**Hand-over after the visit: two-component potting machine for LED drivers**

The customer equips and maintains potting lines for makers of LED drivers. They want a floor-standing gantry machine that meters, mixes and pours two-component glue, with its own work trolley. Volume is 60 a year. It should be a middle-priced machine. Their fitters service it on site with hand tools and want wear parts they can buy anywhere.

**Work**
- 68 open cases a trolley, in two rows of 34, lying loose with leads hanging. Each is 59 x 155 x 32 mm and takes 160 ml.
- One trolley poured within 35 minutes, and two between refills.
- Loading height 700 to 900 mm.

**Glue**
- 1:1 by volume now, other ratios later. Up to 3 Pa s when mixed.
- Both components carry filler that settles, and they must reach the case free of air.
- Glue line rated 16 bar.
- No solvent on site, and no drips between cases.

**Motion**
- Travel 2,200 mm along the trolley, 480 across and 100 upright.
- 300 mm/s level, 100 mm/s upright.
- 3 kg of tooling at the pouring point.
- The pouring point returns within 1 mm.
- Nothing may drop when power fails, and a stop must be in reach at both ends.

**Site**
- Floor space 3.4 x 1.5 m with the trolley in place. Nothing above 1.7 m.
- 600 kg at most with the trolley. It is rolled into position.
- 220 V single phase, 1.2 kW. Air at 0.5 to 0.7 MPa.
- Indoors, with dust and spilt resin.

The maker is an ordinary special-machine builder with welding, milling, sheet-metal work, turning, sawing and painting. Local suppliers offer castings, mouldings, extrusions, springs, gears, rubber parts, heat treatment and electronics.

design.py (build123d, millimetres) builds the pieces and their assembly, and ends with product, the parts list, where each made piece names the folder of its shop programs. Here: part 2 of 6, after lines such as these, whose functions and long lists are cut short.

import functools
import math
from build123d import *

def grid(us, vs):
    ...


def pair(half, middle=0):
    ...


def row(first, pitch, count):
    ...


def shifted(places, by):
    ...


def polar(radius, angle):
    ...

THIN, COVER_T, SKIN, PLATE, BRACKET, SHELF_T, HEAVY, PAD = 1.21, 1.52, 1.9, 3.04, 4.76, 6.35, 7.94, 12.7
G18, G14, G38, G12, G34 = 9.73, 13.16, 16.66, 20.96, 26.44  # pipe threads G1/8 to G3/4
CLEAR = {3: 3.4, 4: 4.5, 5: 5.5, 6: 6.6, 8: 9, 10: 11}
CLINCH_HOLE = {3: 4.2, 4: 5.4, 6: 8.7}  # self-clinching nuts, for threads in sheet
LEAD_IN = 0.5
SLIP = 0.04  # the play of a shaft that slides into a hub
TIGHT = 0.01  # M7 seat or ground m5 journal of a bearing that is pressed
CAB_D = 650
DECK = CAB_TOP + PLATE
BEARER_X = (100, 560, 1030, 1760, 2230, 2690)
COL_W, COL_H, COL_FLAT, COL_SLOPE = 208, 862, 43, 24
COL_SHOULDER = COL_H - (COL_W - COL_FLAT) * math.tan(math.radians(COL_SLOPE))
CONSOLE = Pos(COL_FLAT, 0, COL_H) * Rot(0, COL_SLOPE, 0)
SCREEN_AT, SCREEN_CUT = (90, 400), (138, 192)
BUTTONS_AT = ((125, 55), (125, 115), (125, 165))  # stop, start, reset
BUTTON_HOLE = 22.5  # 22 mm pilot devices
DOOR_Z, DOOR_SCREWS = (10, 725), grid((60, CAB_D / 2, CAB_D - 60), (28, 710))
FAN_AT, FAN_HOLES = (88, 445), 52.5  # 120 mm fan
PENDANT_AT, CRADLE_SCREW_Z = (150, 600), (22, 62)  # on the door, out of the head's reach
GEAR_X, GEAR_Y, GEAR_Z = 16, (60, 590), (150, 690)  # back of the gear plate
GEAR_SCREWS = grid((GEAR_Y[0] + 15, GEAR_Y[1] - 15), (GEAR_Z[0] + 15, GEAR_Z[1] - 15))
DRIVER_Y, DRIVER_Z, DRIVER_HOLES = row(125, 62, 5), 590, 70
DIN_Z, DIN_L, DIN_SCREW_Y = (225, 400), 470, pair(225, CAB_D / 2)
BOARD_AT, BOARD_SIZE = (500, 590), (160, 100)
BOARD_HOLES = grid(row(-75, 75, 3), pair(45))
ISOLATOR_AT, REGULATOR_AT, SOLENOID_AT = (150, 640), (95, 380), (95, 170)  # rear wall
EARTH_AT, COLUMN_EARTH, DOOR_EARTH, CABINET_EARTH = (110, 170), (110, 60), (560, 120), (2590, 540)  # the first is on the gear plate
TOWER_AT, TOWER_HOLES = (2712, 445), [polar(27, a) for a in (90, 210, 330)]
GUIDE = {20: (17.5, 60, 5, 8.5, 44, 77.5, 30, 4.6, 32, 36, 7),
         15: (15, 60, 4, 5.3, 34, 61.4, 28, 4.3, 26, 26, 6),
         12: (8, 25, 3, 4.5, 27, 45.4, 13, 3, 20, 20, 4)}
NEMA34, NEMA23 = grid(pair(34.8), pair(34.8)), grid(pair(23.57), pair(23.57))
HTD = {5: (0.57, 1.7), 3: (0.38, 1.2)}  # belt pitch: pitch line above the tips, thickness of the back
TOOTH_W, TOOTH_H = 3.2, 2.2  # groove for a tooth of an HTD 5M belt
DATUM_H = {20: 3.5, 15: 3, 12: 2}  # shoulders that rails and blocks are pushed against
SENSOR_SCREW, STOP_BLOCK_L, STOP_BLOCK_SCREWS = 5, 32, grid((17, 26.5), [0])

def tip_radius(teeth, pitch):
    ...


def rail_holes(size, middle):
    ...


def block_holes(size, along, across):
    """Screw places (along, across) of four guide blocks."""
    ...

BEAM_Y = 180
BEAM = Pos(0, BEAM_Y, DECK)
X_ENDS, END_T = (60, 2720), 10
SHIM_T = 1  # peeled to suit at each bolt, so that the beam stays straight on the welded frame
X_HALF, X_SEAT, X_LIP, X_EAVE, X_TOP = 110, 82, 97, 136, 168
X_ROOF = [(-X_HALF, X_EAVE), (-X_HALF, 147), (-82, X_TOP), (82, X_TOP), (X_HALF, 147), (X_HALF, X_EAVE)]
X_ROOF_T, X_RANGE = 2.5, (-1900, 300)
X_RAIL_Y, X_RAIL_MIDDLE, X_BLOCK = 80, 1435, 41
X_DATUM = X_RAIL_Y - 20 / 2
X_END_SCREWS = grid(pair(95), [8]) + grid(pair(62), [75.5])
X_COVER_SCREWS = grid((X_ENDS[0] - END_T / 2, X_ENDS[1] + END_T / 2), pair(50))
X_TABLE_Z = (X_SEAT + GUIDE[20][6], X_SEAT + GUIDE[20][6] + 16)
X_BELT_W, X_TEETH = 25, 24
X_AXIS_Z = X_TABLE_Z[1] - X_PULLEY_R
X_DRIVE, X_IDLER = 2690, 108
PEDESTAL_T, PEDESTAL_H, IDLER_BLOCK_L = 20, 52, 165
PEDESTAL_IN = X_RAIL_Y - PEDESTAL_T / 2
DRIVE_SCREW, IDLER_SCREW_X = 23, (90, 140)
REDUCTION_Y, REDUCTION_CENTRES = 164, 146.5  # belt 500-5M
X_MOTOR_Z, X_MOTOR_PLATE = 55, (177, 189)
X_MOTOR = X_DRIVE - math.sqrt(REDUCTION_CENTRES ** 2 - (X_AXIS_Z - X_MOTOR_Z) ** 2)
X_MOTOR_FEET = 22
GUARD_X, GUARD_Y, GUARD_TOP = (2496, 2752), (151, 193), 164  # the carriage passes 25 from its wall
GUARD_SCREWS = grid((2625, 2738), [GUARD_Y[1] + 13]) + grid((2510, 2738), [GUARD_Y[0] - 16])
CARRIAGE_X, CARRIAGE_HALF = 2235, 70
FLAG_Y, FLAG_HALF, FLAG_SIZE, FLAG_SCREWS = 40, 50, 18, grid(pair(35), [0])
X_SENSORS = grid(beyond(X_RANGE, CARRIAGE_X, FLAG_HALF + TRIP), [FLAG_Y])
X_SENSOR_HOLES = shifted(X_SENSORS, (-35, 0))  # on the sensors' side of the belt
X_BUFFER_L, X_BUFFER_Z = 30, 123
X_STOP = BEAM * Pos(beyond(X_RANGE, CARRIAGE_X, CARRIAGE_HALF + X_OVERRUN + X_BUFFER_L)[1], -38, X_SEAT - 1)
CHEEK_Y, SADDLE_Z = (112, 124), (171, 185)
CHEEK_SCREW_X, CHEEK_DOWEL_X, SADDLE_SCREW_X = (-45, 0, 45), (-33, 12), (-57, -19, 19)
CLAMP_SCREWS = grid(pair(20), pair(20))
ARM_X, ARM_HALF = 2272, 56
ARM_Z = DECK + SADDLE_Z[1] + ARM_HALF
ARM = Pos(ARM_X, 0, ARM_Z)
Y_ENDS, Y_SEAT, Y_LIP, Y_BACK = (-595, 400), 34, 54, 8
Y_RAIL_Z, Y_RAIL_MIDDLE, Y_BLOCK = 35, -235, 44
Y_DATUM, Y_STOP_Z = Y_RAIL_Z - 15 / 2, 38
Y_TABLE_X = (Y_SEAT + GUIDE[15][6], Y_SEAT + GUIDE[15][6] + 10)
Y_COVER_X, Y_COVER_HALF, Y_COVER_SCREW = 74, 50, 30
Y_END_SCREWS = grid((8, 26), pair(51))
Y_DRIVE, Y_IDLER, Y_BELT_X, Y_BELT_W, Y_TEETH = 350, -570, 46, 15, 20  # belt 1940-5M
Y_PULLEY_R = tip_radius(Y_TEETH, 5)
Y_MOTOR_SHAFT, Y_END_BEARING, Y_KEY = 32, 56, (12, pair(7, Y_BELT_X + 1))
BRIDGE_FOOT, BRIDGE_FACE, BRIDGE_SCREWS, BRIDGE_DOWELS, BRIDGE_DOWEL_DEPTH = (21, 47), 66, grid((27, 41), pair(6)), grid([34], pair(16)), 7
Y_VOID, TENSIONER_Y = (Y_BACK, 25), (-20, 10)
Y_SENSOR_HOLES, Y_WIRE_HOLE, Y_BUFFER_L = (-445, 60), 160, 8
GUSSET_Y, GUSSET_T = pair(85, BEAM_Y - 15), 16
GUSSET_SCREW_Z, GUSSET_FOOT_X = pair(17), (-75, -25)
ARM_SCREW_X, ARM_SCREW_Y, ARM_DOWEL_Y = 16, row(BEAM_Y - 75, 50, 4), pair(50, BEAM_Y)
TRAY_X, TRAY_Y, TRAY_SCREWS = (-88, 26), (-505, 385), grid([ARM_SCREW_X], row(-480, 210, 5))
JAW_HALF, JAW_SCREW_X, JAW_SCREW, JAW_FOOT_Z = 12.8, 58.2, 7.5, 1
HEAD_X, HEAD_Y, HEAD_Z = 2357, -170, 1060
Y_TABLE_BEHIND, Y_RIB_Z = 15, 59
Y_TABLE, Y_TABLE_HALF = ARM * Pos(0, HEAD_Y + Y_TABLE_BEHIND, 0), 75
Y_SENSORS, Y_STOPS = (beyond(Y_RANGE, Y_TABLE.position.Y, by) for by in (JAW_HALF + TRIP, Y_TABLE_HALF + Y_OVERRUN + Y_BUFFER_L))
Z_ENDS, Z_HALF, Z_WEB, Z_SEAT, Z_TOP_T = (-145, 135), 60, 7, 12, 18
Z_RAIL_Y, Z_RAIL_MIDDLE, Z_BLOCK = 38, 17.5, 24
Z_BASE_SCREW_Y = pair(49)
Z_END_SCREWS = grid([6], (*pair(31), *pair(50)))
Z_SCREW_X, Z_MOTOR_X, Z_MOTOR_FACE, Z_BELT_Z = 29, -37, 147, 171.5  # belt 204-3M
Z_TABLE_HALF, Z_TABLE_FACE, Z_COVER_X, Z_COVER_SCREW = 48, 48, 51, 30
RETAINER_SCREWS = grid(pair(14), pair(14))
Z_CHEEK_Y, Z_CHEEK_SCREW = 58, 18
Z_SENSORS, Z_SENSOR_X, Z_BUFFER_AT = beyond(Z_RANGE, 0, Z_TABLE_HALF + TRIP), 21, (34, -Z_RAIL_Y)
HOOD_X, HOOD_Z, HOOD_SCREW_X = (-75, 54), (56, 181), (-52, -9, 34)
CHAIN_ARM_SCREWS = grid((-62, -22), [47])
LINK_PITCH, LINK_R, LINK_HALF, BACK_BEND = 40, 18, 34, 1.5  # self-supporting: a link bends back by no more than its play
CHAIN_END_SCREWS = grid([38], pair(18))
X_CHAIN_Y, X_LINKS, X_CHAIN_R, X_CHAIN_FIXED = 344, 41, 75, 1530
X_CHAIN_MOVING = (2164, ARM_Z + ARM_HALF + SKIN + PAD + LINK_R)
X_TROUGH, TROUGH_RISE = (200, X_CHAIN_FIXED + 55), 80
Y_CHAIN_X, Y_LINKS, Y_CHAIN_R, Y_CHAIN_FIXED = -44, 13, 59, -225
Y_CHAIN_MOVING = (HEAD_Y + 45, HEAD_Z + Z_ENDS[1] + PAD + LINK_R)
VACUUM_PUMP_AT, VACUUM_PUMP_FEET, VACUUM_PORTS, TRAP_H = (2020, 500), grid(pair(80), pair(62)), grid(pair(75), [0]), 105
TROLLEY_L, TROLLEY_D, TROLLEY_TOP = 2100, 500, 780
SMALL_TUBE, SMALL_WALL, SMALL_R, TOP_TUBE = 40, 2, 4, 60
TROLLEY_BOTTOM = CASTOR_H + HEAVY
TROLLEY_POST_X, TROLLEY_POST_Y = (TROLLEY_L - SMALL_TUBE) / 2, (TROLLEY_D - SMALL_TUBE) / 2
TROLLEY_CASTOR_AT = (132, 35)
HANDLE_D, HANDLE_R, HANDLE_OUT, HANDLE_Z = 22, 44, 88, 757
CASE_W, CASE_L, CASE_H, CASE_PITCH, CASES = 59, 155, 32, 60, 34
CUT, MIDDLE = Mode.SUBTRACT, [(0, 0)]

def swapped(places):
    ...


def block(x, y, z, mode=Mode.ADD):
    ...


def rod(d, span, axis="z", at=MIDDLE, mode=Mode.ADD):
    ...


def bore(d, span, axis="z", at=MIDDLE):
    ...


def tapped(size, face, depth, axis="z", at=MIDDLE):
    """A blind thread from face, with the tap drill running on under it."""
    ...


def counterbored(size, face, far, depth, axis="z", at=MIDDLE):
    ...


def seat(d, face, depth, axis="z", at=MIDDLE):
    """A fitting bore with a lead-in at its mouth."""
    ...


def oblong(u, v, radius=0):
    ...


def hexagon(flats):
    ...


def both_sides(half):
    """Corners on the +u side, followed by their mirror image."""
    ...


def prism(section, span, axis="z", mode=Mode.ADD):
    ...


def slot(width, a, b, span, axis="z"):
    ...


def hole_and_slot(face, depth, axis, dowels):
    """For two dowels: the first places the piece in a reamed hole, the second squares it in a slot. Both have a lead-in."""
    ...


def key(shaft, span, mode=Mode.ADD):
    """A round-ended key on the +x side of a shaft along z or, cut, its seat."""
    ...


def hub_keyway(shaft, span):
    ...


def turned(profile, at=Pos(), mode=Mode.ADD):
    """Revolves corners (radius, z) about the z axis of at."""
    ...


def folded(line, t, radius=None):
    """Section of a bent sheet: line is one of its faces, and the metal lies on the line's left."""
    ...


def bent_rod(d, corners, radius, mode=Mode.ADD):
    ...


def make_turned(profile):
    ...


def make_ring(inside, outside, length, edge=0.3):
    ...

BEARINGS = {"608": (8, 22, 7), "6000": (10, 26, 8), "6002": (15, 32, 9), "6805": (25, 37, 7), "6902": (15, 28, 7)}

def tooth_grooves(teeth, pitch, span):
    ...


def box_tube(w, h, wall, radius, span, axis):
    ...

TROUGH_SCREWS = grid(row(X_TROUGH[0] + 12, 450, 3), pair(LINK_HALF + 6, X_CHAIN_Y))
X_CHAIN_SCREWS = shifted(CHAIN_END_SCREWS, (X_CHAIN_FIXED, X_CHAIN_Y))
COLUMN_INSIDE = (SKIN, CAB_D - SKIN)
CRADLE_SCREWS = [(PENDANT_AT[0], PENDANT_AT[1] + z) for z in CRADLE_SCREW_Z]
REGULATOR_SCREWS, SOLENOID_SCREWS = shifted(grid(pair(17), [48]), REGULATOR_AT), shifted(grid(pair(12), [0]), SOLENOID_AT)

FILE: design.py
def make_console():
    with BuildPart() as console:
        prism(folded([(COL_W, DOOR_Z[1] - 28), (COL_W, COL_SHOULDER), (COL_FLAT, COL_H), (0, COL_H)], SKIN), COLUMN_INSIDE, "y")
        bore(CLINCH_HOLE[4], (COL_W - SKIN, COL_W), "x", DOOR_SCREWS[1::2])
        with Locations(CONSOLE):
            bore(BUTTON_HOLE, pair(5), at=BUTTONS_AT)
            block(*(pair(size / 2, at) for size, at in zip(SCREEN_CUT, SCREEN_AT)), pair(5), CUT)
    return console.part


def make_column_door():
    """Its flanges lap over the front and rear walls."""
    front, back, lap = -SKIN, CAB_D + SKIN, -13
    with BuildPart() as door:
        prism(folded([(lap, back), (0, back), (0, front), (lap, front)], COVER_T), DOOR_Z)
        bore(CLEAR[4], (0, COVER_T), "x", DOOR_SCREWS + [DOOR_EARTH])
        bore(CLINCH_HOLE[4], (0, COVER_T), "x", CRADLE_SCREWS)
    return door.part


def make_plate_boss():
    return make_ring(6, 14, GEAR_X - SKIN)


DRIVER_SCREWS = grid(DRIVER_Y, pair(DRIVER_HOLES, DRIVER_Z))


def make_gear_plate():
    with BuildPart() as plate:
        prism(oblong(GEAR_Y, GEAR_Z, 4), (0, SKIN), "x")
        bore(CLEAR[6], (0, SKIN), "x", GEAR_SCREWS)
        bore(CLEAR[4], (0, SKIN), "x", [EARTH_AT])
        bore(CLINCH_HOLE[4], (0, SKIN), "x", DRIVER_SCREWS + grid(DIN_SCREW_Y, DIN_Z))
        bore(CLINCH_HOLE[3], (0, SKIN), "x", shifted(BOARD_HOLES, BOARD_AT))
    return plate.part


CRADLE_HALF, CRADLE_FRONT, CRADLE_LIP = 37, -36.5, 28.5


def make_cradle():
    """A holster for the pendant's grip, with lips beside the keypad; its back lies on y = 0."""
    with BuildPart() as cradle:
        prism(folded(both_sides([(CRADLE_LIP, CRADLE_FRONT), (CRADLE_HALF, CRADLE_FRONT), (CRADLE_HALF, 0)]), COVER_T), (4, 78))
        prism(folded([(-34, -COVER_T), (0, -COVER_T), (0, 10)], COVER_T), pair(28), "x")
        bore(CLEAR[4], (-COVER_T, 0), "y", grid([0], CRADLE_SCREW_Z))
        bore(CLEAR[4], pair(CRADLE_HALF), "x", [(CRADLE_FRONT / 2, 43)])
        slot(10, (0, -19), (0, -40), (-COVER_T, 0))
    return cradle.part


# ================================================================ Controls
PENDANT_FACE = -34
PENDANT_WINDOW, PENDANT_KEYS = (pair(52), (116, 166)), (pair(28), (10, 104))


def make_pendant_case():
    with BuildPart() as case:
        prism(both_sides([(33, 0, 8), (35, 84, 20), (57, 110, 10), (57, 178, 14)]), (PENDANT_FACE, -4), "y")
        fillet(case.faces().sort_by(Axis.Y)[0].edges(), 3)
        for u, v in (PENDANT_WINDOW, PENDANT_KEYS):
            block(u, (PENDANT_FACE, PENDANT_FACE + 1), v, CUT)
    return case.part


def make_pendant_bezel():
    with BuildPart() as bezel:
        block(PENDANT_WINDOW[0], (PENDANT_FACE, PENDANT_FACE + 1), PENDANT_WINDOW[1])
        block(pair(31), pair(2, PENDANT_FACE), (120, 162), CUT)
    return bezel.part


def make_pendant_screen():
    with BuildPart() as screen:
        block(pair(31), (PENDANT_FACE, PENDANT_FACE + 1), (120, 162))
    return screen.part


def make_pendant_keypad():
    with BuildPart() as keypad:
        block(PENDANT_KEYS[0], (PENDANT_FACE, PENDANT_FACE + 1), PENDANT_KEYS[1])
        with Locations(*[(x, PENDANT_FACE - 0.5, z) for x, z in grid(row(-19.5, 13, 4), row(21, 12, 7))]):
            Box(10, 2, 8)
    return keypad.part


def make_fan():
    with BuildPart() as fan:
        prism(oblong(pair(60), pair(60), 6), (0, 25))
        bore(114, (0, 25))
        rod(42, (2, 25))
        block(pair(58), pair(3), (22, 25))
        block(pair(3), pair(58), (22, 25))
        with Locations((0, 0, 11)), PolarLocations(36, 7):
            Box(36, 24, 1.2, rotation=(35, 0, 0))
        bore(4, (0, 25), at=grid(pair(FAN_HOLES), pair(FAN_HOLES)))
    return fan.part


def make_fan_guard():
    corners = grid(pair(FAN_HOLES), pair(FAN_HOLES))
    with BuildPart() as guard:
        for r in row(10, 7, 7):
            turned(oblong(pair(0.8, r), (1.2, 2.8)))
        for turn in pair(45):
            with Locations(Rot(0, 0, turn)):
                block(pair(FAN_HOLES * math.sqrt(2)), pair(0.9), (0, 1.6))
        rod(9, (0, 1.6), at=corners)
        bore(CLEAR[4], (0, 1.6), at=corners)
    return guard.part


def make_pendant_socket():
    return make_turned([(4, -14), (8, -14), (8, 0), (10, 0), (10, 3), (9, 3), (9, 24), (6, 32), (4, 32)])


def make_gland():
    with BuildPart() as gland:
        prism(hexagon(19), (0, 3.5))
        turned([(0, -8), (8, -8), (8, 0), (7.6, 0), (7.6, 5.5), (10.6, 5.5), (10.6, 19), (7.6, 25), (0, 25)])
        bore(9.2, (-8, 25))
    return gland.part


def make_mains_plug():
    """Lies on the floor; the cord enters at y = 0."""
    with BuildPart() as plug:
        prism(both_sides([(7, 0), (18, 30, 6), (18, 45)]), (0, 22))
        for x, z in ((-8, 6), (8, 6), (0, 16)):
            block(pair(0.8, x), (45, 63), pair(3, z))
    return plug.part


def make_button_head(mushroom):
    top = [(9, 8), (9, 18), (20, 18), (20, 26, 5), (0, 29)] if mushroom else [(11, 8), (11, 10), (0, 10)]
    return make_turned([(0, -16), (11, -16), (11, 0), (14.5, 0), (14.5, 8)] + top)


def make_isolator_knob():
    with BuildPart() as knob:
        turned([(0, -16), (11, -16), (11, 0), (26, 0), (26, 8), (0, 8)])
        prism(oblong(pair(5), pair(24), 3), (8, 28))
    return knob.part


def make_contact_block():
    """Screws onto a 22 mm head from behind the panel."""
    with BuildPart() as contacts:
        rod(32, (-10, 0))
        block(pair(15), pair(15), (-46, -10))
        bore(22, (-15, 0))
    return contacts.part


def make_touch_screen():
    w, h = (size / 2 - 0.2 for size in SCREEN_CUT)
    with BuildPart() as screen:
        prism(oblong(pair(73), pair(100), 4), (0, 4))
        block(pair(43), pair(77), (3.4, 4), CUT)
        block(pair(w), pair(h), (-32, 0))
        prism(both_sides([(w + 0.7, -SKIN - 0.1), (w, -9)]), pair(10), "y")  # spring clips
        for x in pair(w - 2.2):
            block(pair(1, x), pair(h), (-26, 0), CUT)
    return screen.part


def make_stepper_driver():
    """Stands on z = 0, its terminals toward +z."""
    with BuildPart() as driver:
        block(pair(26), pair(75.5), (0, 3))
        block(pair(26), pair(63), (0, 97))
        with Locations(*[(-20, 0, z) for z in row(14, 10, 8)]):
            Box(12, 126, 6, mode=CUT)  # fins
        block((4, 18), (-55, -10), (97, 108))  # motor and supply plug
        block((4, 18), (15, 50), (97, 106))  # step and direction plug
        bore(CLEAR[4], (0, 3), at=grid([0], pair(DRIVER_HOLES)))
    return driver.part


def make_din_rail():
    """Top-hat rail 35 x 7.5 to EN 60715."""
    with BuildPart() as rail:
        prism(both_sides([(13.5, 0), (13.5, 6.5), (17.5, 6.5), (17.5, 7.5), (12.5, 7.5), (12.5, 1)]), pair(DIN_L / 2), "x")
        bore(CLEAR[4], (0, 1), at=[(y - CAB_D / 2, 0) for y in DIN_SCREW_Y])
    return rail.part


def make_din_module(width, height, depth):
    with BuildPart() as module:
        prism(both_sides([(height / 2, 7.5), (height / 2, depth - 12), (22, depth - 12), (22, depth)]), pair(width / 2), "x")
        for side in (1, -1):  # sprung hooks behind the rail's lips
            block(pair(width / 2), (side * 17.6, side * 21), (7.5, 22), CUT)
            prism([(side * u, v) for u, v in ((17.7, 23), (17.7, 6.4), (17, 6.4), (17.7, 4), (19, 4), (19, 23))], pair(width / 2 - 2), "x")
    return module.part


def make_motion_board():
    with BuildPart() as board:
        block(pair(BOARD_SIZE[0] / 2), pair(BOARD_SIZE[1] / 2), (0, 1.6))
        bore(3.2, (0, 1.6), at=BOARD_HOLES)
    return board.part


def make_board_standoff():
    with BuildPart() as standoff:
        prism(hexagon(5.5), (0, 10))
        rod(3, (-5, 0))
        bore(3, (3, 10))
    return standoff.part


TOWER_LENS_Z, TOWER_LENS_H = 216, 51
TOWER_CAP_Z = TOWER_LENS_Z + 3 * TOWER_LENS_H


def make_tower_base():
    with BuildPart() as base:
        turned([(3.5, -10), (5.2, -10), (5.2, 0), (35, 0), (35, 4), (11, 4), (11, 140), (25, 150), (25, TOWER_LENS_Z), (0, TOWER_LENS_Z), (0, 30), (3.5, 30)])
        rod(8, (TOWER_LENS_Z, TOWER_CAP_Z - 1))  # the lenses are stacked on this post
        tapped(3, TOWER_CAP_Z - 1, -11)
        bore(CLEAR[4], (0, 4), at=TOWER_HOLES)
    return base.part


def make_tower_cap():
    return make_turned([(CLEAR[3] / 2, 0), (23, 0), (25, 2), (25, 7), (23, 9), (4, 9), (4, 6), (CLEAR[3] / 2, 6)])


def make_regulator():
    """Filter-regulator on its bracket, which lies on y = 0."""
    with BuildPart() as unit:
        block(pair(25), (0, 2), (-10, 56))
        block(pair(20), (2, 50), pair(18))
        turned([(0, -95), (6, -95), (16, -80), (16, 0), (11, 0), (11, 55), (0, 55)], Pos(0, 30, 0))
        rod(40, (50, 68), "y")
        rod(12, (20, 48), "x", [(30, 0)])  # plug for the shop's air line
        bore(CLEAR[4], (0, 2), "y", shifted(REGULATOR_SCREWS, [-v for v in REGULATOR_AT]))
    return unit.part


def make_solenoid_valve():
    with BuildPart() as valve:
        block(pair(18), (-22, 0), (-28, 28))
        block(pair(14), (-22, 0), (28, 75))
        bore(CLEAR[4], (-22, 0), "y", shifted(SOLENOID_SCREWS, [-v for v in SOLENOID_AT]))
    return valve.part


def make_vacuum_pump():
    with BuildPart() as pump:
        prism(oblong(pair(92), pair(72), 8), (0, 6))
        block(pair(50), pair(30), (6, 30))
        rod(100, pair(110), "x", [(0, 66)])
        for x in pair(75):
            prism(oblong(pair(32, x), pair(38), 8), (90, 150))
        bore(G14, (140, 150), at=VACUUM_PORTS)
        bore(CLEAR[6], (0, 6), at=VACUUM_PUMP_FEET)
    return pump.part


def make_liquid_trap():
    return make_turned([(4, -8), (G14 / 2, -8), (G14 / 2, 0), (28, 0), (28, 80, 6), (9, 80), (9, TRAP_H), (6, TRAP_H), (6, 76), (25, 76), (25, 4), (6, 4), (6, 50), (4, 50)])


# ================================================================ Trolley
TROLLEY_POST_H = TROLLEY_TOP - TOP_TUBE - TROLLEY_BOTTOM


def small_tube(length, axis):
    with BuildPart() as tube:
        box_tube(SMALL_TUBE, SMALL_TUBE, SMALL_WALL, SMALL_R, pair(length / 2), axis)
    return tube.part


def make_trolley_post():
    return small_tube(TROLLEY_POST_H, "z")


def make_trolley_rail():
    return small_tube(TROLLEY_POST_X - SMALL_TUBE, "x")


def make_trolley_tie():
    return small_tube(TROLLEY_D - 2 * SMALL_TUBE, "y")


def mitred_tube(length):
    """Top frame member along x, its long side toward -y."""
    half, w = length / 2, SMALL_TUBE / 2
    with BuildPart() as tube:
        box_tube(SMALL_TUBE, TOP_TUBE, SMALL_WALL, SMALL_R, pair(half), "x")
        prism(both_sides([(half + 1, -w - 1), (half - SMALL_TUBE - 1, w + 1)]), pair(TOP_TUBE), mode=Mode.INTERSECT)
    return tube.part


def make_trolley_top_rail():
    return mitred_tube(TROLLEY_L)


def make_trolley_top_end():
    return mitred_tube(TROLLEY_D)


def make_trolley_top():
    with BuildPart() as top:
        prism(oblong(pair(TROLLEY_L / 2 - 6), pair(TROLLEY_D / 2 - 6), 3), (0, THIN))
    return top.part


def make_trolley_handle():
    corners = [(0, -TROLLEY_POST_Y, 0), (HANDLE_OUT, -TROLLEY_POST_Y, 0), (HANDLE_OUT, TROLLEY_POST_Y, 0), (0, TROLLEY_POST_Y, 0)]
    with BuildPart() as handle:
        bent_rod(HANDLE_D, corners, HANDLE_R)
        bent_rod(HANDLE_D - 2 * SMALL_WALL, corners, HANDLE_R, CUT)
    return handle.part


def make_trolley_plate():
    """Lies under a post, whose middle is the origin."""
    with BuildPart() as plate:
        prism(oblong((-20, 160), (-20, 70), 4), pair(HEAVY / 2))
        bore(16, pair(HEAVY))
        bore(12, pair(HEAVY), at=[TROLLEY_CASTOR_AT])
    return plate.part


def make_driver_case():
    """The work: an open LED driver case with its board."""
    with BuildPart() as case:
        block(pair(CASE_W / 2), (0, CASE_L), (0, CASE_H))
        block(pair(CASE_W / 2 - 2), (2, CASE_L - 2), (10, CASE_H), CUT)
        block((-16, 12), (60, 90), (10, 28))
        rod(14, (10, 29), at=[(-12, 120), (10, 30)])
        bore(11, (0, 1.5), "y", [(-17, 17), (17, 17)])
        bore(8, (0, 1.5), "y", [(-1, 17)])
    return case.part


def make_input_lead():
    with BuildPart() as lead:
        bent_rod(6, [(-17, 1.5, 17), (-17, -25, 17), (-24, -70, -42)], 20)
    return lead.part


def make_output_lead(hanging):
    """Leaves the case through a strip of two grommets."""
    way = [(-1, -40, 17), (-12, -48, -110), (6, -48, -215)] if hanging else [(-1, -30, 17), (30, -120, 5)]
    with BuildPart() as lead:
        bent_rod(4, [(-1, 1.5, 17)] + way, 25)
        rod(8, (-1, 1.5), "y", [(-1, 17)])
        rod(11, (-1, 1.5), "y", [(17, 17)])
        block((0, 17), (-1, 0), pair(0.5, 17))
    return lead.part


# ================================================================ X module
def x_beam_section(stock=0):
    """Outline and voids of the extrusion; stock is left on the rail seats and their shoulders for milling."""
    top, seat_z = X_SEAT - 1, X_SEAT + stock
    near, far, crest = X_DATUM + stock, X_RAIL_Y + 13, X_SEAT + DATUM_H[20]
    half = [(X_HALF, SHIM_T), (X_HALF, X_LIP), (X_HALF - 4, X_LIP), (X_HALF - 4, top), (far, top), (far, seat_z), (near, seat_z), (near, crest), (X_DATUM - 4, crest), (X_DATUM - 4, top)]
    voids = [oblong(pair(50), (8, 74), 3), oblong((56, 104), (15, 70), 3), oblong((-104, -56), (15, 70), 3)]
    return both_sides(half), voids


X_RAIL_SCREWS = grid(rail_holes(20, X_RAIL_MIDDLE), pair(X_RAIL_Y))
PEDESTAL_SCREWS = grid((*pair(DRIVE_SCREW, X_DRIVE), *(X_ENDS[0] + x for x in IDLER_SCREW_X)), pair(X_RAIL_Y))
X_SENSOR_SCREWS = [p for at in X_SENSORS for p in shifted(grid([0], pair(SENSOR_SCREW)), at)]


def make_x_beam():
    section, voids = x_beam_section()
    top_wall = (60, X_SEAT)
    with BuildPart() as beam:
        prism(section, X_ENDS, "x")
        for void in voids:
            prism(void, X_ENDS, "x", CUT)
        bore(5, top_wall, at=X_RAIL_SCREWS + shifted(STOP_BLOCK_SCREWS, tuple(X_STOP.position - BEAM.position)))
        bore(6, top_wall, at=PEDESTAL_SCREWS)
        bore(3, top_wall, at=X_SENSOR_SCREWS)
        bore(9, (0, X_SEAT), at=X_SENSOR_HOLES)
        bore(10, (0, 20), at=grid(BEARER_X, pair(X_RAIL_Y)))
        tapped(5, X_ENDS[0], 12, "x", X_END_SCREWS)
        tapped(5, X_ENDS[1], -12, "x", X_END_SCREWS)
    return beam.part


def x_cover_section():
    return folded(X_ROOF[::-1], X_ROOF_T)


def make_x_end_plate():
    under_roof = x_cover_section()[len(X_ROOF):]
    with BuildPart() as plate:
        prism([(X_HALF, X_LIP), (X_HALF, 0), (-X_HALF, 0), (-X_HALF, X_LIP)] + under_roof, (0, END_T), "x")
        counterbored(5, END_T, 0, 5, "x", X_END_SCREWS)
        tapped(4, X_TOP - X_ROOF_T, -10, at=[(END_T / 2, y) for _, y in X_COVER_SCREWS[:2]])
        bore(CLEAR[6], (0, END_T), "x", grid(pair(X_RAIL_Y), [X_AXIS_Z]))  # belt tension screws
    return plate.part


def make_x_cover():
    with BuildPart() as cover:
        prism(x_cover_section(), (X_ENDS[0] - END_T - 1, X_ENDS[1] + END_T + 1), "x")
        bore(CLEAR[4], (X_TOP - X_ROOF_T, X_TOP), at=X_COVER_SCREWS)
    return cover.part


def make_bearing_block():
    """Stands on the rail seat; its bearing goes in from y = 0. Seat for a 6002."""
    axis, (_, outside, width) = [(0, X_AXIS_Z - X_SEAT)], BEARINGS["6002"]
    with BuildPart() as pedestal:
        block(pair(30), (0, PEDESTAL_T), (0, PEDESTAL_H))
        seat(outside - TIGHT, 0, width, "y", axis)
        bore(27, (0, PEDESTAL_T), "y", axis)
        bore(CLEAR[6], (0, PEDESTAL_H), at=grid(pair(DRIVE_SCREW), [PEDESTAL_T / 2]))
    return pedestal.part

def make_idler_block():
    z, axle = X_AXIS_Z - X_SEAT, X_IDLER - X_ENDS[0]
    with BuildPart() as pedestal:
        block((0, IDLER_BLOCK_L), pair(PEDESTAL_T / 2), (0, PEDESTAL_H))
        slot(15.2, (axle - 12, z), (axle + 12, z), pair(PEDESTAL_T), "y")
        bore(CLEAR[6], (0, axle), "x", [(0, z)])
        bore(CLEAR[6], (0, PEDESTAL_H), at=grid(IDLER_SCREW_X, [0]))
        tapped(6, IDLER_BLOCK_L, -9, "x", [(0, X_BUFFER_Z - X_SEAT)])
    return pedestal.part


STOP_FOOT_H, X_STOP_AXIS, Y_STOP_AXIS = 20, 39, 28


def stop_block(axis):
    """Holds a buffer on its face x = 0, in line with the travel."""
    with BuildPart() as stop:
        prism([(0, 0), (STOP_BLOCK_L, 0), (STOP_BLOCK_L, STOP_FOOT_H), (12, STOP_FOOT_H), (12, axis + 10), (0, axis + 10)], pair(10), "y")
        bore(6, (0, 12), "x", [(0, axis)])
        bore(CLEAR[5], (0, STOP_FOOT_H), at=STOP_BLOCK_SCREWS)
    return stop.part


def make_x_stop_block():
    return stop_block(X_STOP_AXIS)


def make_y_stop_block():
    return stop_block(Y_STOP_AXIS)


SHAFT_JOURNAL, X_JOURNALS = BEARINGS["6002"][0] + TIGHT, ((-PEDESTAL_IN - 10, -PEDESTAL_IN), (PEDESTAL_IN, PEDESTAL_IN + 12))
X_SHAFT_KEYS = ((18, (-25, 7)), (15, (REDUCTION_Y - 6, REDUCTION_Y + 19)))  # diameter, ends
X_SET_SCREWS = ((18, -20), (15, REDUCTION_Y + 14))


def x_shaft_profile(stock=0):
    r, (end, _), (_, neck), tip = SHAFT_JOURNAL / 2 + stock, *X_JOURNALS, REDUCTION_Y + 21
    return [(0, end), (7, end), (r, end + LEAD_IN), (r, -PEDESTAL_IN), (8.7, -PEDESTAL_IN), (9, 0.3 - PEDESTAL_IN), (9, PEDESTAL_IN - 0.3), (8.7, PEDESTAL_IN),
            (r, PEDESTAL_IN), (r, neck - 1 - 2 * stock), (7.49, neck), (7.49, tip - LEAD_IN), (7, tip), (0, tip)]


def make_x_shaft():
    with BuildPart() as shaft:
        turned(x_shaft_profile())
        for d, span in X_SHAFT_KEYS:
            key(d, span, CUT)
    return shaft.part


def make_idler_axle():
    r, end = 7.5 - SLIP / 2, X_RAIL_Y + PEDESTAL_T / 2
    with BuildPart() as axle:
        turned([(0, -end), (r - LEAD_IN, -end), (r, LEAD_IN - end), (r, end - LEAD_IN), (r - LEAD_IN, end), (0, end)])
        bore(6, pair(10), "x", grid([0], pair(X_RAIL_Y)))
    return axle.part


def idler(teeth, belt, number):
    """Flanged HTD 5M idler pulley with a bearing seat in each end."""
    half, (_, outside, width) = belt / 2 + 1.5, BEARINGS[number]
    r, radius, face = (outside - TIGHT) / 2, tip_radius(teeth, 5), half - 1.2
    side = [(r - 1.5, half - width), (r, half - width), (r, half - LEAD_IN), (r + LEAD_IN, half),
            (radius + 2.5, half), (radius + 2.5, face), (radius, face)]
    with BuildPart() as pulley:
        turned(side + [(u, -z) for u, z in reversed(side)])
        tooth_grooves(teeth, 5, pair(face))
    return pulley.part


X_IDLER_HALF, Y_IDLER_HALF = X_BELT_W / 2 + 1.5, Y_BELT_W / 2 + 1.5


def make_x_idler():
    return idler(X_TEETH, X_BELT_W, "6902")


def make_axle_spacer():
    return make_ring(15.2, 19, PEDESTAL_IN - X_IDLER_HALF - 0.1)


def make_x_motor_plate():
    thick = X_MOTOR_PLATE[1] - X_MOTOR_PLATE[0]
    with BuildPart() as plate:  # NEMA 34 face
        prism(both_sides([(48, 0), (48, X_MOTOR_Z + 48, 8)]), (0, thick), "y")
        seat(73.1, thick, -thick, "y", [(0, X_MOTOR_Z)])
        bore(6, (0, thick), "y", shifted(NEMA34, (0, X_MOTOR_Z)))
        tapped(6, 0, 12, at=grid(pair(X_MOTOR_FEET), [thick / 2]))
    return plate.part


def make_belt_guard():
    (left, right), (front, back) = GUARD_X, GUARD_Y
    with BuildPart() as guard:
        prism(folded([(back + 24, COVER_T), (back, COVER_T), (back, GUARD_TOP), (front, GUARD_TOP)], COVER_T), (left + 4, right - 4), "x")
        prism(folded([(right, front), (right, back), (left, back), (left, front)], COVER_T), (6, GUARD_TOP - 4))
        block(pair(50, X_MOTOR), (back - 5, back + 30), (0, X_MOTOR_Z + 46), CUT)
        block((left, X_MOTOR), (back - 5, back + 30), (0, 6), CUT)
        bore(CLEAR[4], (0, COVER_T), at=GUARD_SCREWS[:2])
    return guard.part


def make_guard_wall():
    """Shuts the guard toward the beam."""
    back = GUARD_Y[0]
    with BuildPart() as wall:
        prism(folded([(back - 26, 0), (back, 0), (back, GUARD_TOP)], COVER_T), GUARD_X, "x")
        bore(19, (back - COVER_T, back), "y", [(X_DRIVE, X_AXIS_Z)])
        bore(CLEAR[4], (0, COVER_T), at=GUARD_SCREWS[2:])
    return wall.part


X_TABLE_T = X_TABLE_Z[1] - X_TABLE_Z[0]


def make_x_table():
    datum = GUIDE[20][4] / 2 - X_RAIL_Y
    with BuildPart() as table:
        block(pair(CARRIAGE_HALF), pair(CHEEK_Y[0]), (0, X_TABLE_T))
        block(pair(CARRIAGE_HALF), (datum, FLAG_Y - FLAG_SIZE / 2), (-DATUM_H[20], 0))
        counterbored(5, X_TABLE_T, 0, 6, at=block_holes(20, X_BLOCK, X_RAIL_Y))
        bore(5, (-DATUM_H[20], X_TABLE_T), at=CLAMP_SCREWS)
        bore(CLEAR[5], (0, X_TABLE_T), at=shifted(FLAG_SCREWS, (0, FLAG_Y)))
        for x in row(2.5 - CARRIAGE_HALF, 5, 2 * CARRIAGE_HALF // 5):  # for each belt tooth on the table; the clamp holds six of each end
            slot(TOOTH_W, (x, -X_BELT_W / 2), (x, X_BELT_W / 2), (X_TABLE_T - TOOTH_H, X_TABLE_T))
        for side in (1, -1):
            tapped(6, side * CHEEK_Y[0], -side * 12, "y", grid(CHEEK_SCREW_X, [X_TABLE_T / 2]))
            seat(5, side * CHEEK_Y[0], -side * 8, "y", grid([side * x for x in CHEEK_DOWEL_X], [X_TABLE_T / 2]))
    return table.part


def make_x_flag():
    """Steel target that passes 3 over the X sensors."""
    with BuildPart() as flag:
        block(pair(FLAG_HALF), pair(FLAG_SIZE / 2), pair(FLAG_SIZE / 2))
        bore(5, pair(FLAG_SIZE / 2), at=FLAG_SCREWS)
    return flag.part


def make_x_belt_clamp():
    with BuildPart() as clamp:
        prism(oblong(pair(30), pair(26), 3), (0, 8))
        block(pair(30), pair(X_BELT_W / 2 + 0.5), (0, HTD[5][1]), CUT)
        bore(CLEAR[5], (0, 8), at=CLAMP_SCREWS)
    return clamp.part


CHEEK_T = CHEEK_Y[1] - CHEEK_Y[0]
CHEEK_DOWELS = grid(CHEEK_DOWEL_X, [sum(X_TABLE_Z) / 2 - X_LIP])


def make_carriage_cheek():
    """Its lower edge is z = 0, its inner face y = 0."""
    top, z = SADDLE_Z[0] - X_LIP, sum(X_TABLE_Z) / 2 - X_LIP
    with BuildPart() as cheek:
        block(pair(CARRIAGE_HALF), (0, CHEEK_T), (0, top))
        counterbored(6, CHEEK_T, 0, 6.5, "y", grid(CHEEK_SCREW_X, [z]))
        hole_and_slot(0, CHEEK_T, "y", CHEEK_DOWELS)
        tapped(6, top, -14, at=grid({*SADDLE_SCREW_X, *(-x for x in SADDLE_SCREW_X)}, [CHEEK_T / 2]))
    return cheek.part


SADDLE_SCREWS = grid(SADDLE_SCREW_X, pair(sum(CHEEK_Y) / 2))
ARM_SCREWS = grid([ARM_SCREW_X], ARM_SCREW_Y) + grid(GUSSET_FOOT_X, GUSSET_Y)
SADDLE_T, ARM_ON_SADDLE = SADDLE_Z[1] - SADDLE_Z[0], (ARM_X - CARRIAGE_X, -BEAM_Y)
SADDLE_DOWELS = shifted(grid([ARM_SCREW_X], ARM_DOWEL_Y), ARM_ON_SADDLE)


def make_saddle():
    with BuildPart() as saddle:
        block(pair(CARRIAGE_HALF), pair(CHEEK_Y[1]), (0, SADDLE_T))
        bore(CLEAR[6], (0, SADDLE_T), at=SADDLE_SCREWS)
        counterbored(6, 0, SADDLE_T, 7, at=shifted(ARM_SCREWS, ARM_ON_SADDLE))
        hole_and_slot(SADDLE_T, -SADDLE_T, "z", SADDLE_DOWELS)
    return saddle.part


def make_gusset():
    toe = CARRIAGE_X - CARRIAGE_HALF - ARM_X
    with BuildPart() as gusset:
        prism([(0, -ARM_HALF), (0, ARM_HALF), (-22, ARM_HALF), (toe, 15 - ARM_HALF), (toe, -ARM_HALF)], pair(GUSSET_T / 2), "y")
        tapped(6, -ARM_HALF, 12, at=grid(GUSSET_FOOT_X, [0]))
        tapped(6, 0, -14, "x", grid([0], GUSSET_SCREW_Z))
    return gusset.part


# ================================================================ Y arm
def y_beam_section(stock=0):
    wall, seat_x = Y_SEAT - 1, Y_SEAT + stock
    near, far, crest = Y_DATUM + stock, Y_RAIL_Z + 11, Y_SEAT + DATUM_H[15]
    half = [(ARM_HALF, 0), (ARM_HALF, Y_LIP), (ARM_HALF - 3, Y_LIP), (ARM_HALF - 3, wall), (far, wall), (far, seat_x), (near, seat_x), (near, crest), (Y_DATUM - 3.5, crest), (Y_DATUM - 3.5, wall)]
    return swapped(both_sides(half)), [oblong(Y_VOID, pair(ARM_HALF - 10), 2)]  # void


Y_RAIL_SCREWS = grid(rail_holes(15, Y_RAIL_MIDDLE), pair(Y_RAIL_Z))


def make_y_beam():
    section, voids = y_beam_section()
    front, back = (20, Y_SEAT), (0, 12)
    with BuildPart() as beam:
        prism(section, Y_ENDS, "y")
        prism(voids[0], Y_ENDS, "y", CUT)
        bore(4, front, "x", Y_RAIL_SCREWS)
        bore(5, front, "x", [(y + side * u, Y_STOP_Z) for y, side in zip(Y_STOPS, (-1, 1)) for u, _ in STOP_BLOCK_SCREWS])
        bore(17, front, "x", [(Y_IDLER, 0)])  # the idler's screw moves 4.5 each way
        bore(5, (ARM_HALF - 12, ARM_HALF), at=TRAY_SCREWS)
        bore(3, front, "x", grid(Y_SENSORS, pair(SENSOR_SCREW)))
        bore(11, front, "x", grid(GUSSET_Y, GUSSET_SCREW_Z) + grid(Y_SENSOR_HOLES, [0]))
        bore(34, front, "x", [(Y_DRIVE, 0)])
        seat(BEARINGS["6805"][1] - TIGHT, Y_SEAT - 1, -BEARINGS["6805"][2], "x", [(Y_DRIVE, 0)])
        bore(5, front, "x", shifted(BRIDGE_SCREWS, (Y_DRIVE, 0)))
        seat(5, Y_SEAT - 1, -10, "x", shifted(BRIDGE_DOWELS, (Y_DRIVE, 0)))
        bore(CLEAR[6], back, "x", grid(GUSSET_Y, GUSSET_SCREW_Z))
        bore(11, back, "x", [(Y_WIRE_HOLE, 0)])
        bore(73.1, back, "x", [(Y_DRIVE, 0)])  # NEMA 34 face
        bore(6, back, "x", shifted(NEMA34, (Y_DRIVE, 0)))
        bore(6, (-ARM_HALF, 12 - ARM_HALF), at=grid([ARM_SCREW_X], ARM_SCREW_Y))
        seat(5, -ARM_HALF, 12, at=grid([ARM_SCREW_X], ARM_DOWEL_Y))
        tapped(4, Y_ENDS[0], 12, "y", Y_END_SCREWS)
        tapped(4, Y_ENDS[1], -12, "y", Y_END_SCREWS)
    return beam.part


def make_y_end_plate():
    with BuildPart() as plate:
        prism(swapped(both_sides([(ARM_HALF, 0, 5), (ARM_HALF, Y_LIP), (Y_COVER_HALF, Y_LIP, 5.5), (Y_COVER_HALF, Y_COVER_X, 3)])), (0, END_T), "y")
        counterbored(4, END_T, 0, 4.5, "y", Y_END_SCREWS)
        counterbored(5, END_T, 0, 5, "y", [(sum(Y_VOID) / 2, 0)])  # belt tension screw
        tapped(4, Y_COVER_X, -10, "x", grid([END_T / 2], pair(Y_COVER_SCREW)))
    return plate.part


Y_COVER_SCREWS = grid((Y_ENDS[0] - END_T / 2, Y_ENDS[1] + END_T / 2), pair(Y_COVER_SCREW))


def make_y_cover():
    with BuildPart() as cover:
        prism(oblong((Y_ENDS[0] - END_T, Y_ENDS[1] + END_T), pair(Y_COVER_HALF), 2), (0, PLATE), "x")
        bore(CLEAR[4], (0, PLATE), "x", Y_COVER_SCREWS)
    return cover.part


Y_SOCKET, Y_JOURNAL = (5, Y_MOTOR_SHAFT + 1), BEARINGS["6805"][0] + TIGHT


def y_shaft_profile(stock=0):
    r, seat_r, end_r, collar, tip = Y_JOURNAL / 2 + stock, Y_KEY[0] / 2, (BEARINGS["6000"][0] - TIGHT) / 2, Y_SEAT - 1, Y_END_BEARING + BEARINGS["6000"][2]
    return [(0, Y_SOCKET[0]), (12, Y_SOCKET[0]), (r, Y_SOCKET[0] + LEAD_IN), (r, collar), (14, collar), (14, collar + 4), (seat_r, collar + 4), (seat_r, Y_END_BEARING - 0.3),
            (seat_r - 0.3, Y_END_BEARING), (end_r, Y_END_BEARING), (end_r, tip - LEAD_IN), (end_r - LEAD_IN, tip), (0, tip)]


def make_y_shaft(stock=0):
    """Carries the pulley between two bearings. The motor's shaft plugs into its socket, and gives only torque."""
    with BuildPart() as shaft:
        turned(y_shaft_profile(stock))
        seat(14.1, Y_SOCKET[0], Y_SOCKET[1] - Y_SOCKET[0])
        hub_keyway(14, (Y_SOCKET[0], Y_MOTOR_SHAFT - 2))
        key(*Y_KEY, CUT)
    return shaft.part


def make_y_bridge():
    """Reaches over the pulley. Seat for a 6000."""
    wall, (_, outside, width) = Y_SEAT - 1, BEARINGS["6000"]
    with BuildPart() as bridge:
        block((wall, BRIDGE_FACE), BRIDGE_FOOT, pair(22))
        block((Y_END_BEARING, BRIDGE_FACE), (-19, BRIDGE_FOOT[1]), pair(22))
        seat(outside - TIGHT, Y_END_BEARING, width, "x")
        bore(21, (Y_END_BEARING, BRIDGE_FACE), "x")
        bore(CLEAR[5], (wall, BRIDGE_FACE), "x", BRIDGE_SCREWS)
        hole_and_slot(wall, BRIDGE_DOWEL_DEPTH, "x", BRIDGE_DOWELS)
    return bridge.part


def make_y_idler():
    return idler(Y_TEETH, Y_BELT_W, "608")


def make_idler_foot():
    return make_turned([(4.1, 0), (14, 0), (14, 3), (6, 3), (6, 4), (4.1, 4)])


def make_y_tensioner():
    """Slides in the beam's void: the idler's screw clamps it, the tension screw pulls it."""
    with BuildPart() as tensioner:
        block((Y_VOID[0] + 1, Y_VOID[1]), TENSIONER_Y, pair(15))
        bore(8, Y_VOID, "x")
        tapped(5, TENSIONER_Y[0], 12, "y", [(sum(Y_VOID) / 2, 0)])
    return tensioner.part


def make_idler_spacer():
    return make_ring(8.2, 12, 4)


def make_y_table():
    rib, datum = HEAD_X - ARM_X, Y_RAIL_Z + GUIDE[15][4] / 2
    with BuildPart() as table:
        block(Y_TABLE_X, pair(Y_TABLE_HALF), pair(Y_RIB_Z + 6))
        block((Y_TABLE_X[0] - DATUM_H[15], Y_TABLE_X[0]), pair(Y_TABLE_HALF), (datum, Y_RIB_Z + 6))
        for z in pair(Y_RIB_Z):
            block((Y_TABLE_X[1], rib), pair(Y_TABLE_HALF), pair(6, z))
        counterbored(4, Y_TABLE_X[1], Y_TABLE_X[0], 5, "x", block_holes(15, Y_BLOCK, Y_RAIL_Z))
        counterbored(4, Y_TABLE_X[1], Y_TABLE_X[0], 5, "x", grid(pair(JAW_SCREW), [JAW_FOOT_Z]))
        tapped(5, rib, -12, "x", grid([y - Y_TABLE_BEHIND for y in Z_BASE_SCREW_Y], pair(Y_RIB_Z)))
        seat(5, rib, -8, "x", grid([-Y_TABLE_BEHIND], pair(Y_RIB_Z)))
    return table.part


JAW_TOP = Y_PULLEY_R + HTD[5][1]


def make_y_belt_jaw():
    """Reaches under the belt's upper run and trips the limit sensors."""
    root, (tip, heel) = Y_TABLE_X[0], (Y_BELT_X - Y_BELT_W / 2 - 0.5, Y_BELT_X + Y_BELT_W / 2 + 1.7)
    with BuildPart() as jaw:
        prism([(root, -4), (root, JAW_TOP), (tip, JAW_TOP), (tip, 10.5), (44.2, 10.5, 4), (44.2, -4)], pair(JAW_HALF), "y")
        block((tip, heel), pair(JAW_HALF), (Y_PULLEY_R, JAW_TOP), CUT)
        for y in row(-10, 5, 5):
            slot(TOOTH_W, (tip - 1, y), (heel - TOOTH_W / 2 - 0.1, y), (Y_PULLEY_R - TOOTH_H, JAW_TOP))
        tapped(3, JAW_TOP, -8, at=grid([JAW_SCREW_X], pair(JAW_SCREW)))
        tapped(4, root, -9, "x", grid(pair(JAW_SCREW), [JAW_FOOT_Z]))
    return jaw.part


def make_y_belt_clamp():
    with BuildPart() as clamp:
        prism(oblong((Y_BELT_X - 8, Y_TABLE_X[0] - 0.3), pair(12), 1), (0, PLATE))
        bore(CLEAR[3], (0, PLATE), at=grid([JAW_SCREW_X], pair(JAW_SCREW)))
    return clamp.part


# ================================================================ Cable chains
def chain_cheeks(x, reach, outer):
    """A pair of side plates, round about the pin at x and square at reach."""
    far = LINK_HALF if outer else LINK_HALF - 3.3
    for side in (1, -1):
        span = (side * (far - 3), side * far)
        rod(2 * LINK_R, span, "y", [(x, 0)])
        block((x, reach), span, pair(LINK_R))
    bore(10.3 if outer else 10, pair(LINK_HALF), "y", [(x, 0)])


def make_chain_link():
    middle, web = LINK_PITCH / 2, LINK_PITCH / 2 - LINK_R - 0.4
    with BuildPart() as link:
        block(pair(web, middle), pair(LINK_HALF), pair(LINK_R))
        block(pair(6, middle), pair(LINK_HALF - 6.6), pair(LINK_R))
        block(pair(7, middle), pair(LINK_HALF - 6.3), pair(LINK_R - 3), CUT)
        chain_cheeks(0, middle, True)
        chain_cheeks(LINK_PITCH, middle, False)
    return link.part


def make_chain_pin():
    return make_ring(0, 10, 6.8)


def make_chain_end(outer):
    """End bracket: pin at the origin, foot toward +x."""
    with BuildPart() as end:
        block((26, 48), pair(LINK_HALF - (0 if outer else 3.3)), (-LINK_R, 3 - LINK_R))
        chain_cheeks(0, 48, outer)
        bore(CLEAR[4], (-LINK_R, 0), at=CHAIN_END_SCREWS)
    return end.part


def make_chain_pad():
    with BuildPart() as pad:
        prism(oblong((27, 49), pair(30), 3), (0, PAD))
        bore(CLEAR[4], (0, PAD), at=CHAIN_END_SCREWS)
    return pad.part


def make_x_trough():
    half, wall = LINK_HALF + 17, 12
    with BuildPart() as trough:
        prism(folded([(-half, wall), (-half, 0), (half, 0), (half, wall)], COVER_T), X_TROUGH, "x")
        bore(CLEAR[4], (0, COVER_T), at=shifted(TROUGH_SCREWS + X_CHAIN_SCREWS, (0, -X_CHAIN_Y)))
    return trough.part


TRAY_WIRE_HOLE, TRAY_GROMMET, TRAY_EARTH = (-22, Y_WIRE_HOLE), 17, (-68, 200)


def make_y_tray():
    left, right = TRAY_X
    with BuildPart() as tray:
        prism(folded([(left, 20), (left, 0), (right, 0)], SKIN), (TRAY_Y[0], 290), "y")
        block((left + 5, right), (290, TRAY_Y[1]), (0, SKIN))
        bore(CLEAR[5], (0, SKIN), at=TRAY_SCREWS)
        bore(CLINCH_HOLE[4], (0, SKIN), at=shifted(CHAIN_END_SCREWS, (X_CHAIN_MOVING[0] - ARM_X, X_CHAIN_Y)) + shifted(swapped(CHAIN_END_SCREWS), (Y_CHAIN_X, Y_CHAIN_FIXED)))
        bore(TRAY_GROMMET, (0, SKIN), at=[TRAY_WIRE_HOLE])
        bore(CLEAR[4], (0, SKIN), at=[TRAY_EARTH])
    return tray.part


def make_chain_arm():
    """Carries the Y chain's moving end from under the Z top plate."""
    x, y = ARM_X + Y_CHAIN_X - HEAD_X, Y_CHAIN_MOVING[0] - HEAD_Y
    with BuildPart() as arm:
        prism([(-12, 37, 2), (-12, 58, 2), (x + 40, 58, 5), (x + 40, y + 52, 3), (x - 38, y + 52, 3), (x - 38, 37, 3)], (-PLATE, 0))
        bore(CLEAR[4], (-PLATE, 0), at=CHAIN_ARM_SCREWS)
        bore(CLINCH_HOLE[4], (-PLATE, 0), at=shifted(swapped(CHAIN_END_SCREWS), (x, y)))
    return arm.part


def chain_headings(links, least, reach, rise):
    """Heading of each link, in degrees from the lower run, of a chain whose moving end lies reach behind and rise above its fixed end.
    The lower run lies flat. A long upper run sags onto the least radius and comes level at the bracket; a short one lifts the bend open."""
    length = links * LINK_PITCH

    def headings(start, lift):
        sag = min(lift, ((length - start - math.pi * least) / 3500) ** 2)
        radius = least + 100 * (lift - sag)
        upper = length - start - math.pi * radius

        def at(s):
            past = s - start - math.pi * radius
            if past < 0:
                return max(s - start, 0) / radius
            t = past / upper
            return math.pi - sag * 9 * t * (t - 0.3) * (1 - t ** 6)
        return [sum(at((k + (j + 0.5) / 8) * LINK_PITCH) for j in range(8)) / 8 for k in range(links)]

    start, lift = (length - math.pi * least - reach) / 2, 0
    for _ in range(200):
        ways = headings(start, lift)
        start -= (LINK_PITCH * sum(map(math.cos, ways)) + reach) / 2
        lift -= (LINK_PITCH * sum(map(math.sin, ways)) - rise) / (length - start)
    return [math.degrees(way) for way in headings(start, lift)]


# A chain's frame has its origin at the fixed pin, x along the lower run and z up.
X_CHAIN = Pos(X_CHAIN_FIXED, X_CHAIN_Y, DECK + TROUGH_RISE + COVER_T + LINK_R) * Rot(0, 0, 180)
Y_CHAIN = ARM * Pos(Y_CHAIN_X, Y_CHAIN_FIXED, ARM_HALF + SKIN + LINK_R) * Rot(0, 0, -90)


@functools.cache
def x_chain(travel=0):
    return chain_headings(X_LINKS, X_CHAIN_R, X_CHAIN_MOVING[0] + travel - X_CHAIN_FIXED, X_CHAIN_MOVING[1] - X_CHAIN.position.Z)


@functools.cache
def y_chain(travel=0):
    return chain_headings(Y_LINKS, Y_CHAIN_R, Y_CHAIN_MOVING[0] + travel - Y_CHAIN_FIXED, Y_CHAIN_MOVING[1] - Y_CHAIN.position.Z)


def link_places(frame, headings):
    """The place of each link, and last that of the moving pin."""
    places, x, z = [], 0, 0
    for heading in headings + [180]:
        places.append(frame * Pos(x, 0, z) * Rot(0, -heading, 0))
        step = polar(LINK_PITCH, heading)
        x, z = x + step[0], z + step[1]
    return places


# ================================================================ Z module
Z_RAIL_SCREWS = grid(pair(Z_RAIL_Y), rail_holes(12, Z_RAIL_MIDDLE))
Z_BASE_SCREWS = grid(Z_BASE_SCREW_Y, pair(Y_RIB_Z, ARM_Z - HEAD_Z))
Z_SENSOR_SCREWS = [(Z_SENSOR_X, z) for at in Z_SENSORS for z in pair(SENSOR_SCREW, at)]
Z_COVER_SCREWS = grid(pair(Z_COVER_SCREW), (Z_ENDS[0] - END_T / 2, Z_ENDS[1] + Z_TOP_T / 2))
Z_CHEEK_SCREWS = grid(pair(Z_CHEEK_Y), pair(Z_CHEEK_SCREW))
Z_BASE_DOWELS, TOOL_DOWELS = grid([0], pair(Y_RIB_Z, ARM_Z - HEAD_Z)), grid(pair(Z_CHEEK_Y), [0])
Z_AXIS = [(Z_SCREW_X, 0)]


def make_z_base():
    datum, crest = Z_RAIL_Y - 12 / 2, Z_SEAT + DATUM_H[12]
    with BuildPart() as base:
        prism(swapped(both_sides([(Z_HALF, 0), (Z_HALF, 35), (Z_HALF - 5.5, 35), (Z_HALF - 5.5, Z_SEAT), (datum, Z_SEAT), (datum, crest), (26, crest), (26, Z_WEB)])), Z_ENDS)
        hole_and_slot(0, Z_WEB, "x", Z_BASE_DOWELS)
        bore(3, (0, Z_SEAT), "x", Z_RAIL_SCREWS)
        counterbored(5, Z_SEAT, 0, 6, "x", Z_BASE_SCREWS)
        bore(3, (Z_HALF - 6, Z_HALF), "y", Z_SENSOR_SCREWS)
        tapped(5, Z_ENDS[0], 13, at=Z_END_SCREWS)
        tapped(5, Z_ENDS[1], -13, at=Z_END_SCREWS)
    return base.part


def make_z_foot_plate():
    """Its upper face is z = 0. Seat for a 6000."""
    _, outside, width = BEARINGS["6000"]
    with BuildPart() as plate:
        block((0, Z_COVER_X), pair(Z_HALF), (-END_T, 0))
        seat(outside - TIGHT, 0, -width, at=Z_AXIS)
        bore(21, (-END_T, 0), at=Z_AXIS)
        counterbored(5, -END_T, 0, 5, at=Z_END_SCREWS)
        bore(6, (-END_T, 0), at=[Z_BUFFER_AT])
        tapped(4, Z_COVER_X, -8, "x", grid(pair(Z_COVER_SCREW), [-END_T / 2]))
    return plate.part


def make_z_top_plate():
    """Its lower face is z = 0. Seat for two 7000 bearings, NEMA 23 face."""
    (_, outside, width), motor, through = BEARINGS["6000"], (Z_MOTOR_X, 0), (0, Z_TOP_T)
    with BuildPart() as plate:
        block((HOOD_X[0] + 2, Z_COVER_X), pair(Z_HALF), through)
        seat(outside, 0, 2 * width, at=Z_AXIS)
        bore(21, through, at=Z_AXIS)
        prism(oblong(pair(31, Z_MOTOR_X), pair(31), 7), (0, Z_MOTOR_FACE - Z_ENDS[1]), mode=CUT)
        bore(40, through, at=[motor])  # wide, to set the belt
        bore(CLEAR[5], through, at=shifted(NEMA23, motor))
        counterbored(5, Z_TOP_T, 0, 9, at=Z_END_SCREWS)
        tapped(3, 0, 8, at=shifted(RETAINER_SCREWS, Z_AXIS[0]))
        bore(6, through, at=[Z_BUFFER_AT])
        bore(4, through, at=CHAIN_ARM_SCREWS)
        tapped(4, Z_COVER_X, -8, "x", grid(pair(Z_COVER_SCREW), [Z_TOP_T / 2]))
        for side in (1, -1):
            tapped(4, side * Z_HALF, -side * 8, "y", grid(HOOD_SCREW_X, [Z_TOP_T / 2]))
    return plate.part


def retainer(hole):
    with BuildPart() as plate:
        prism(oblong(pair(19.5), pair(19.5), 4), (-PLATE, 0))
        bore(hole, (-PLATE, 0))
        bore(CLEAR[3], (-PLATE, 0), at=RETAINER_SCREWS)
    return plate.part


def make_bearing_retainer():
    return retainer(22)


def make_screw_spacer():
    return make_ring(10.2, 14.5, 3)
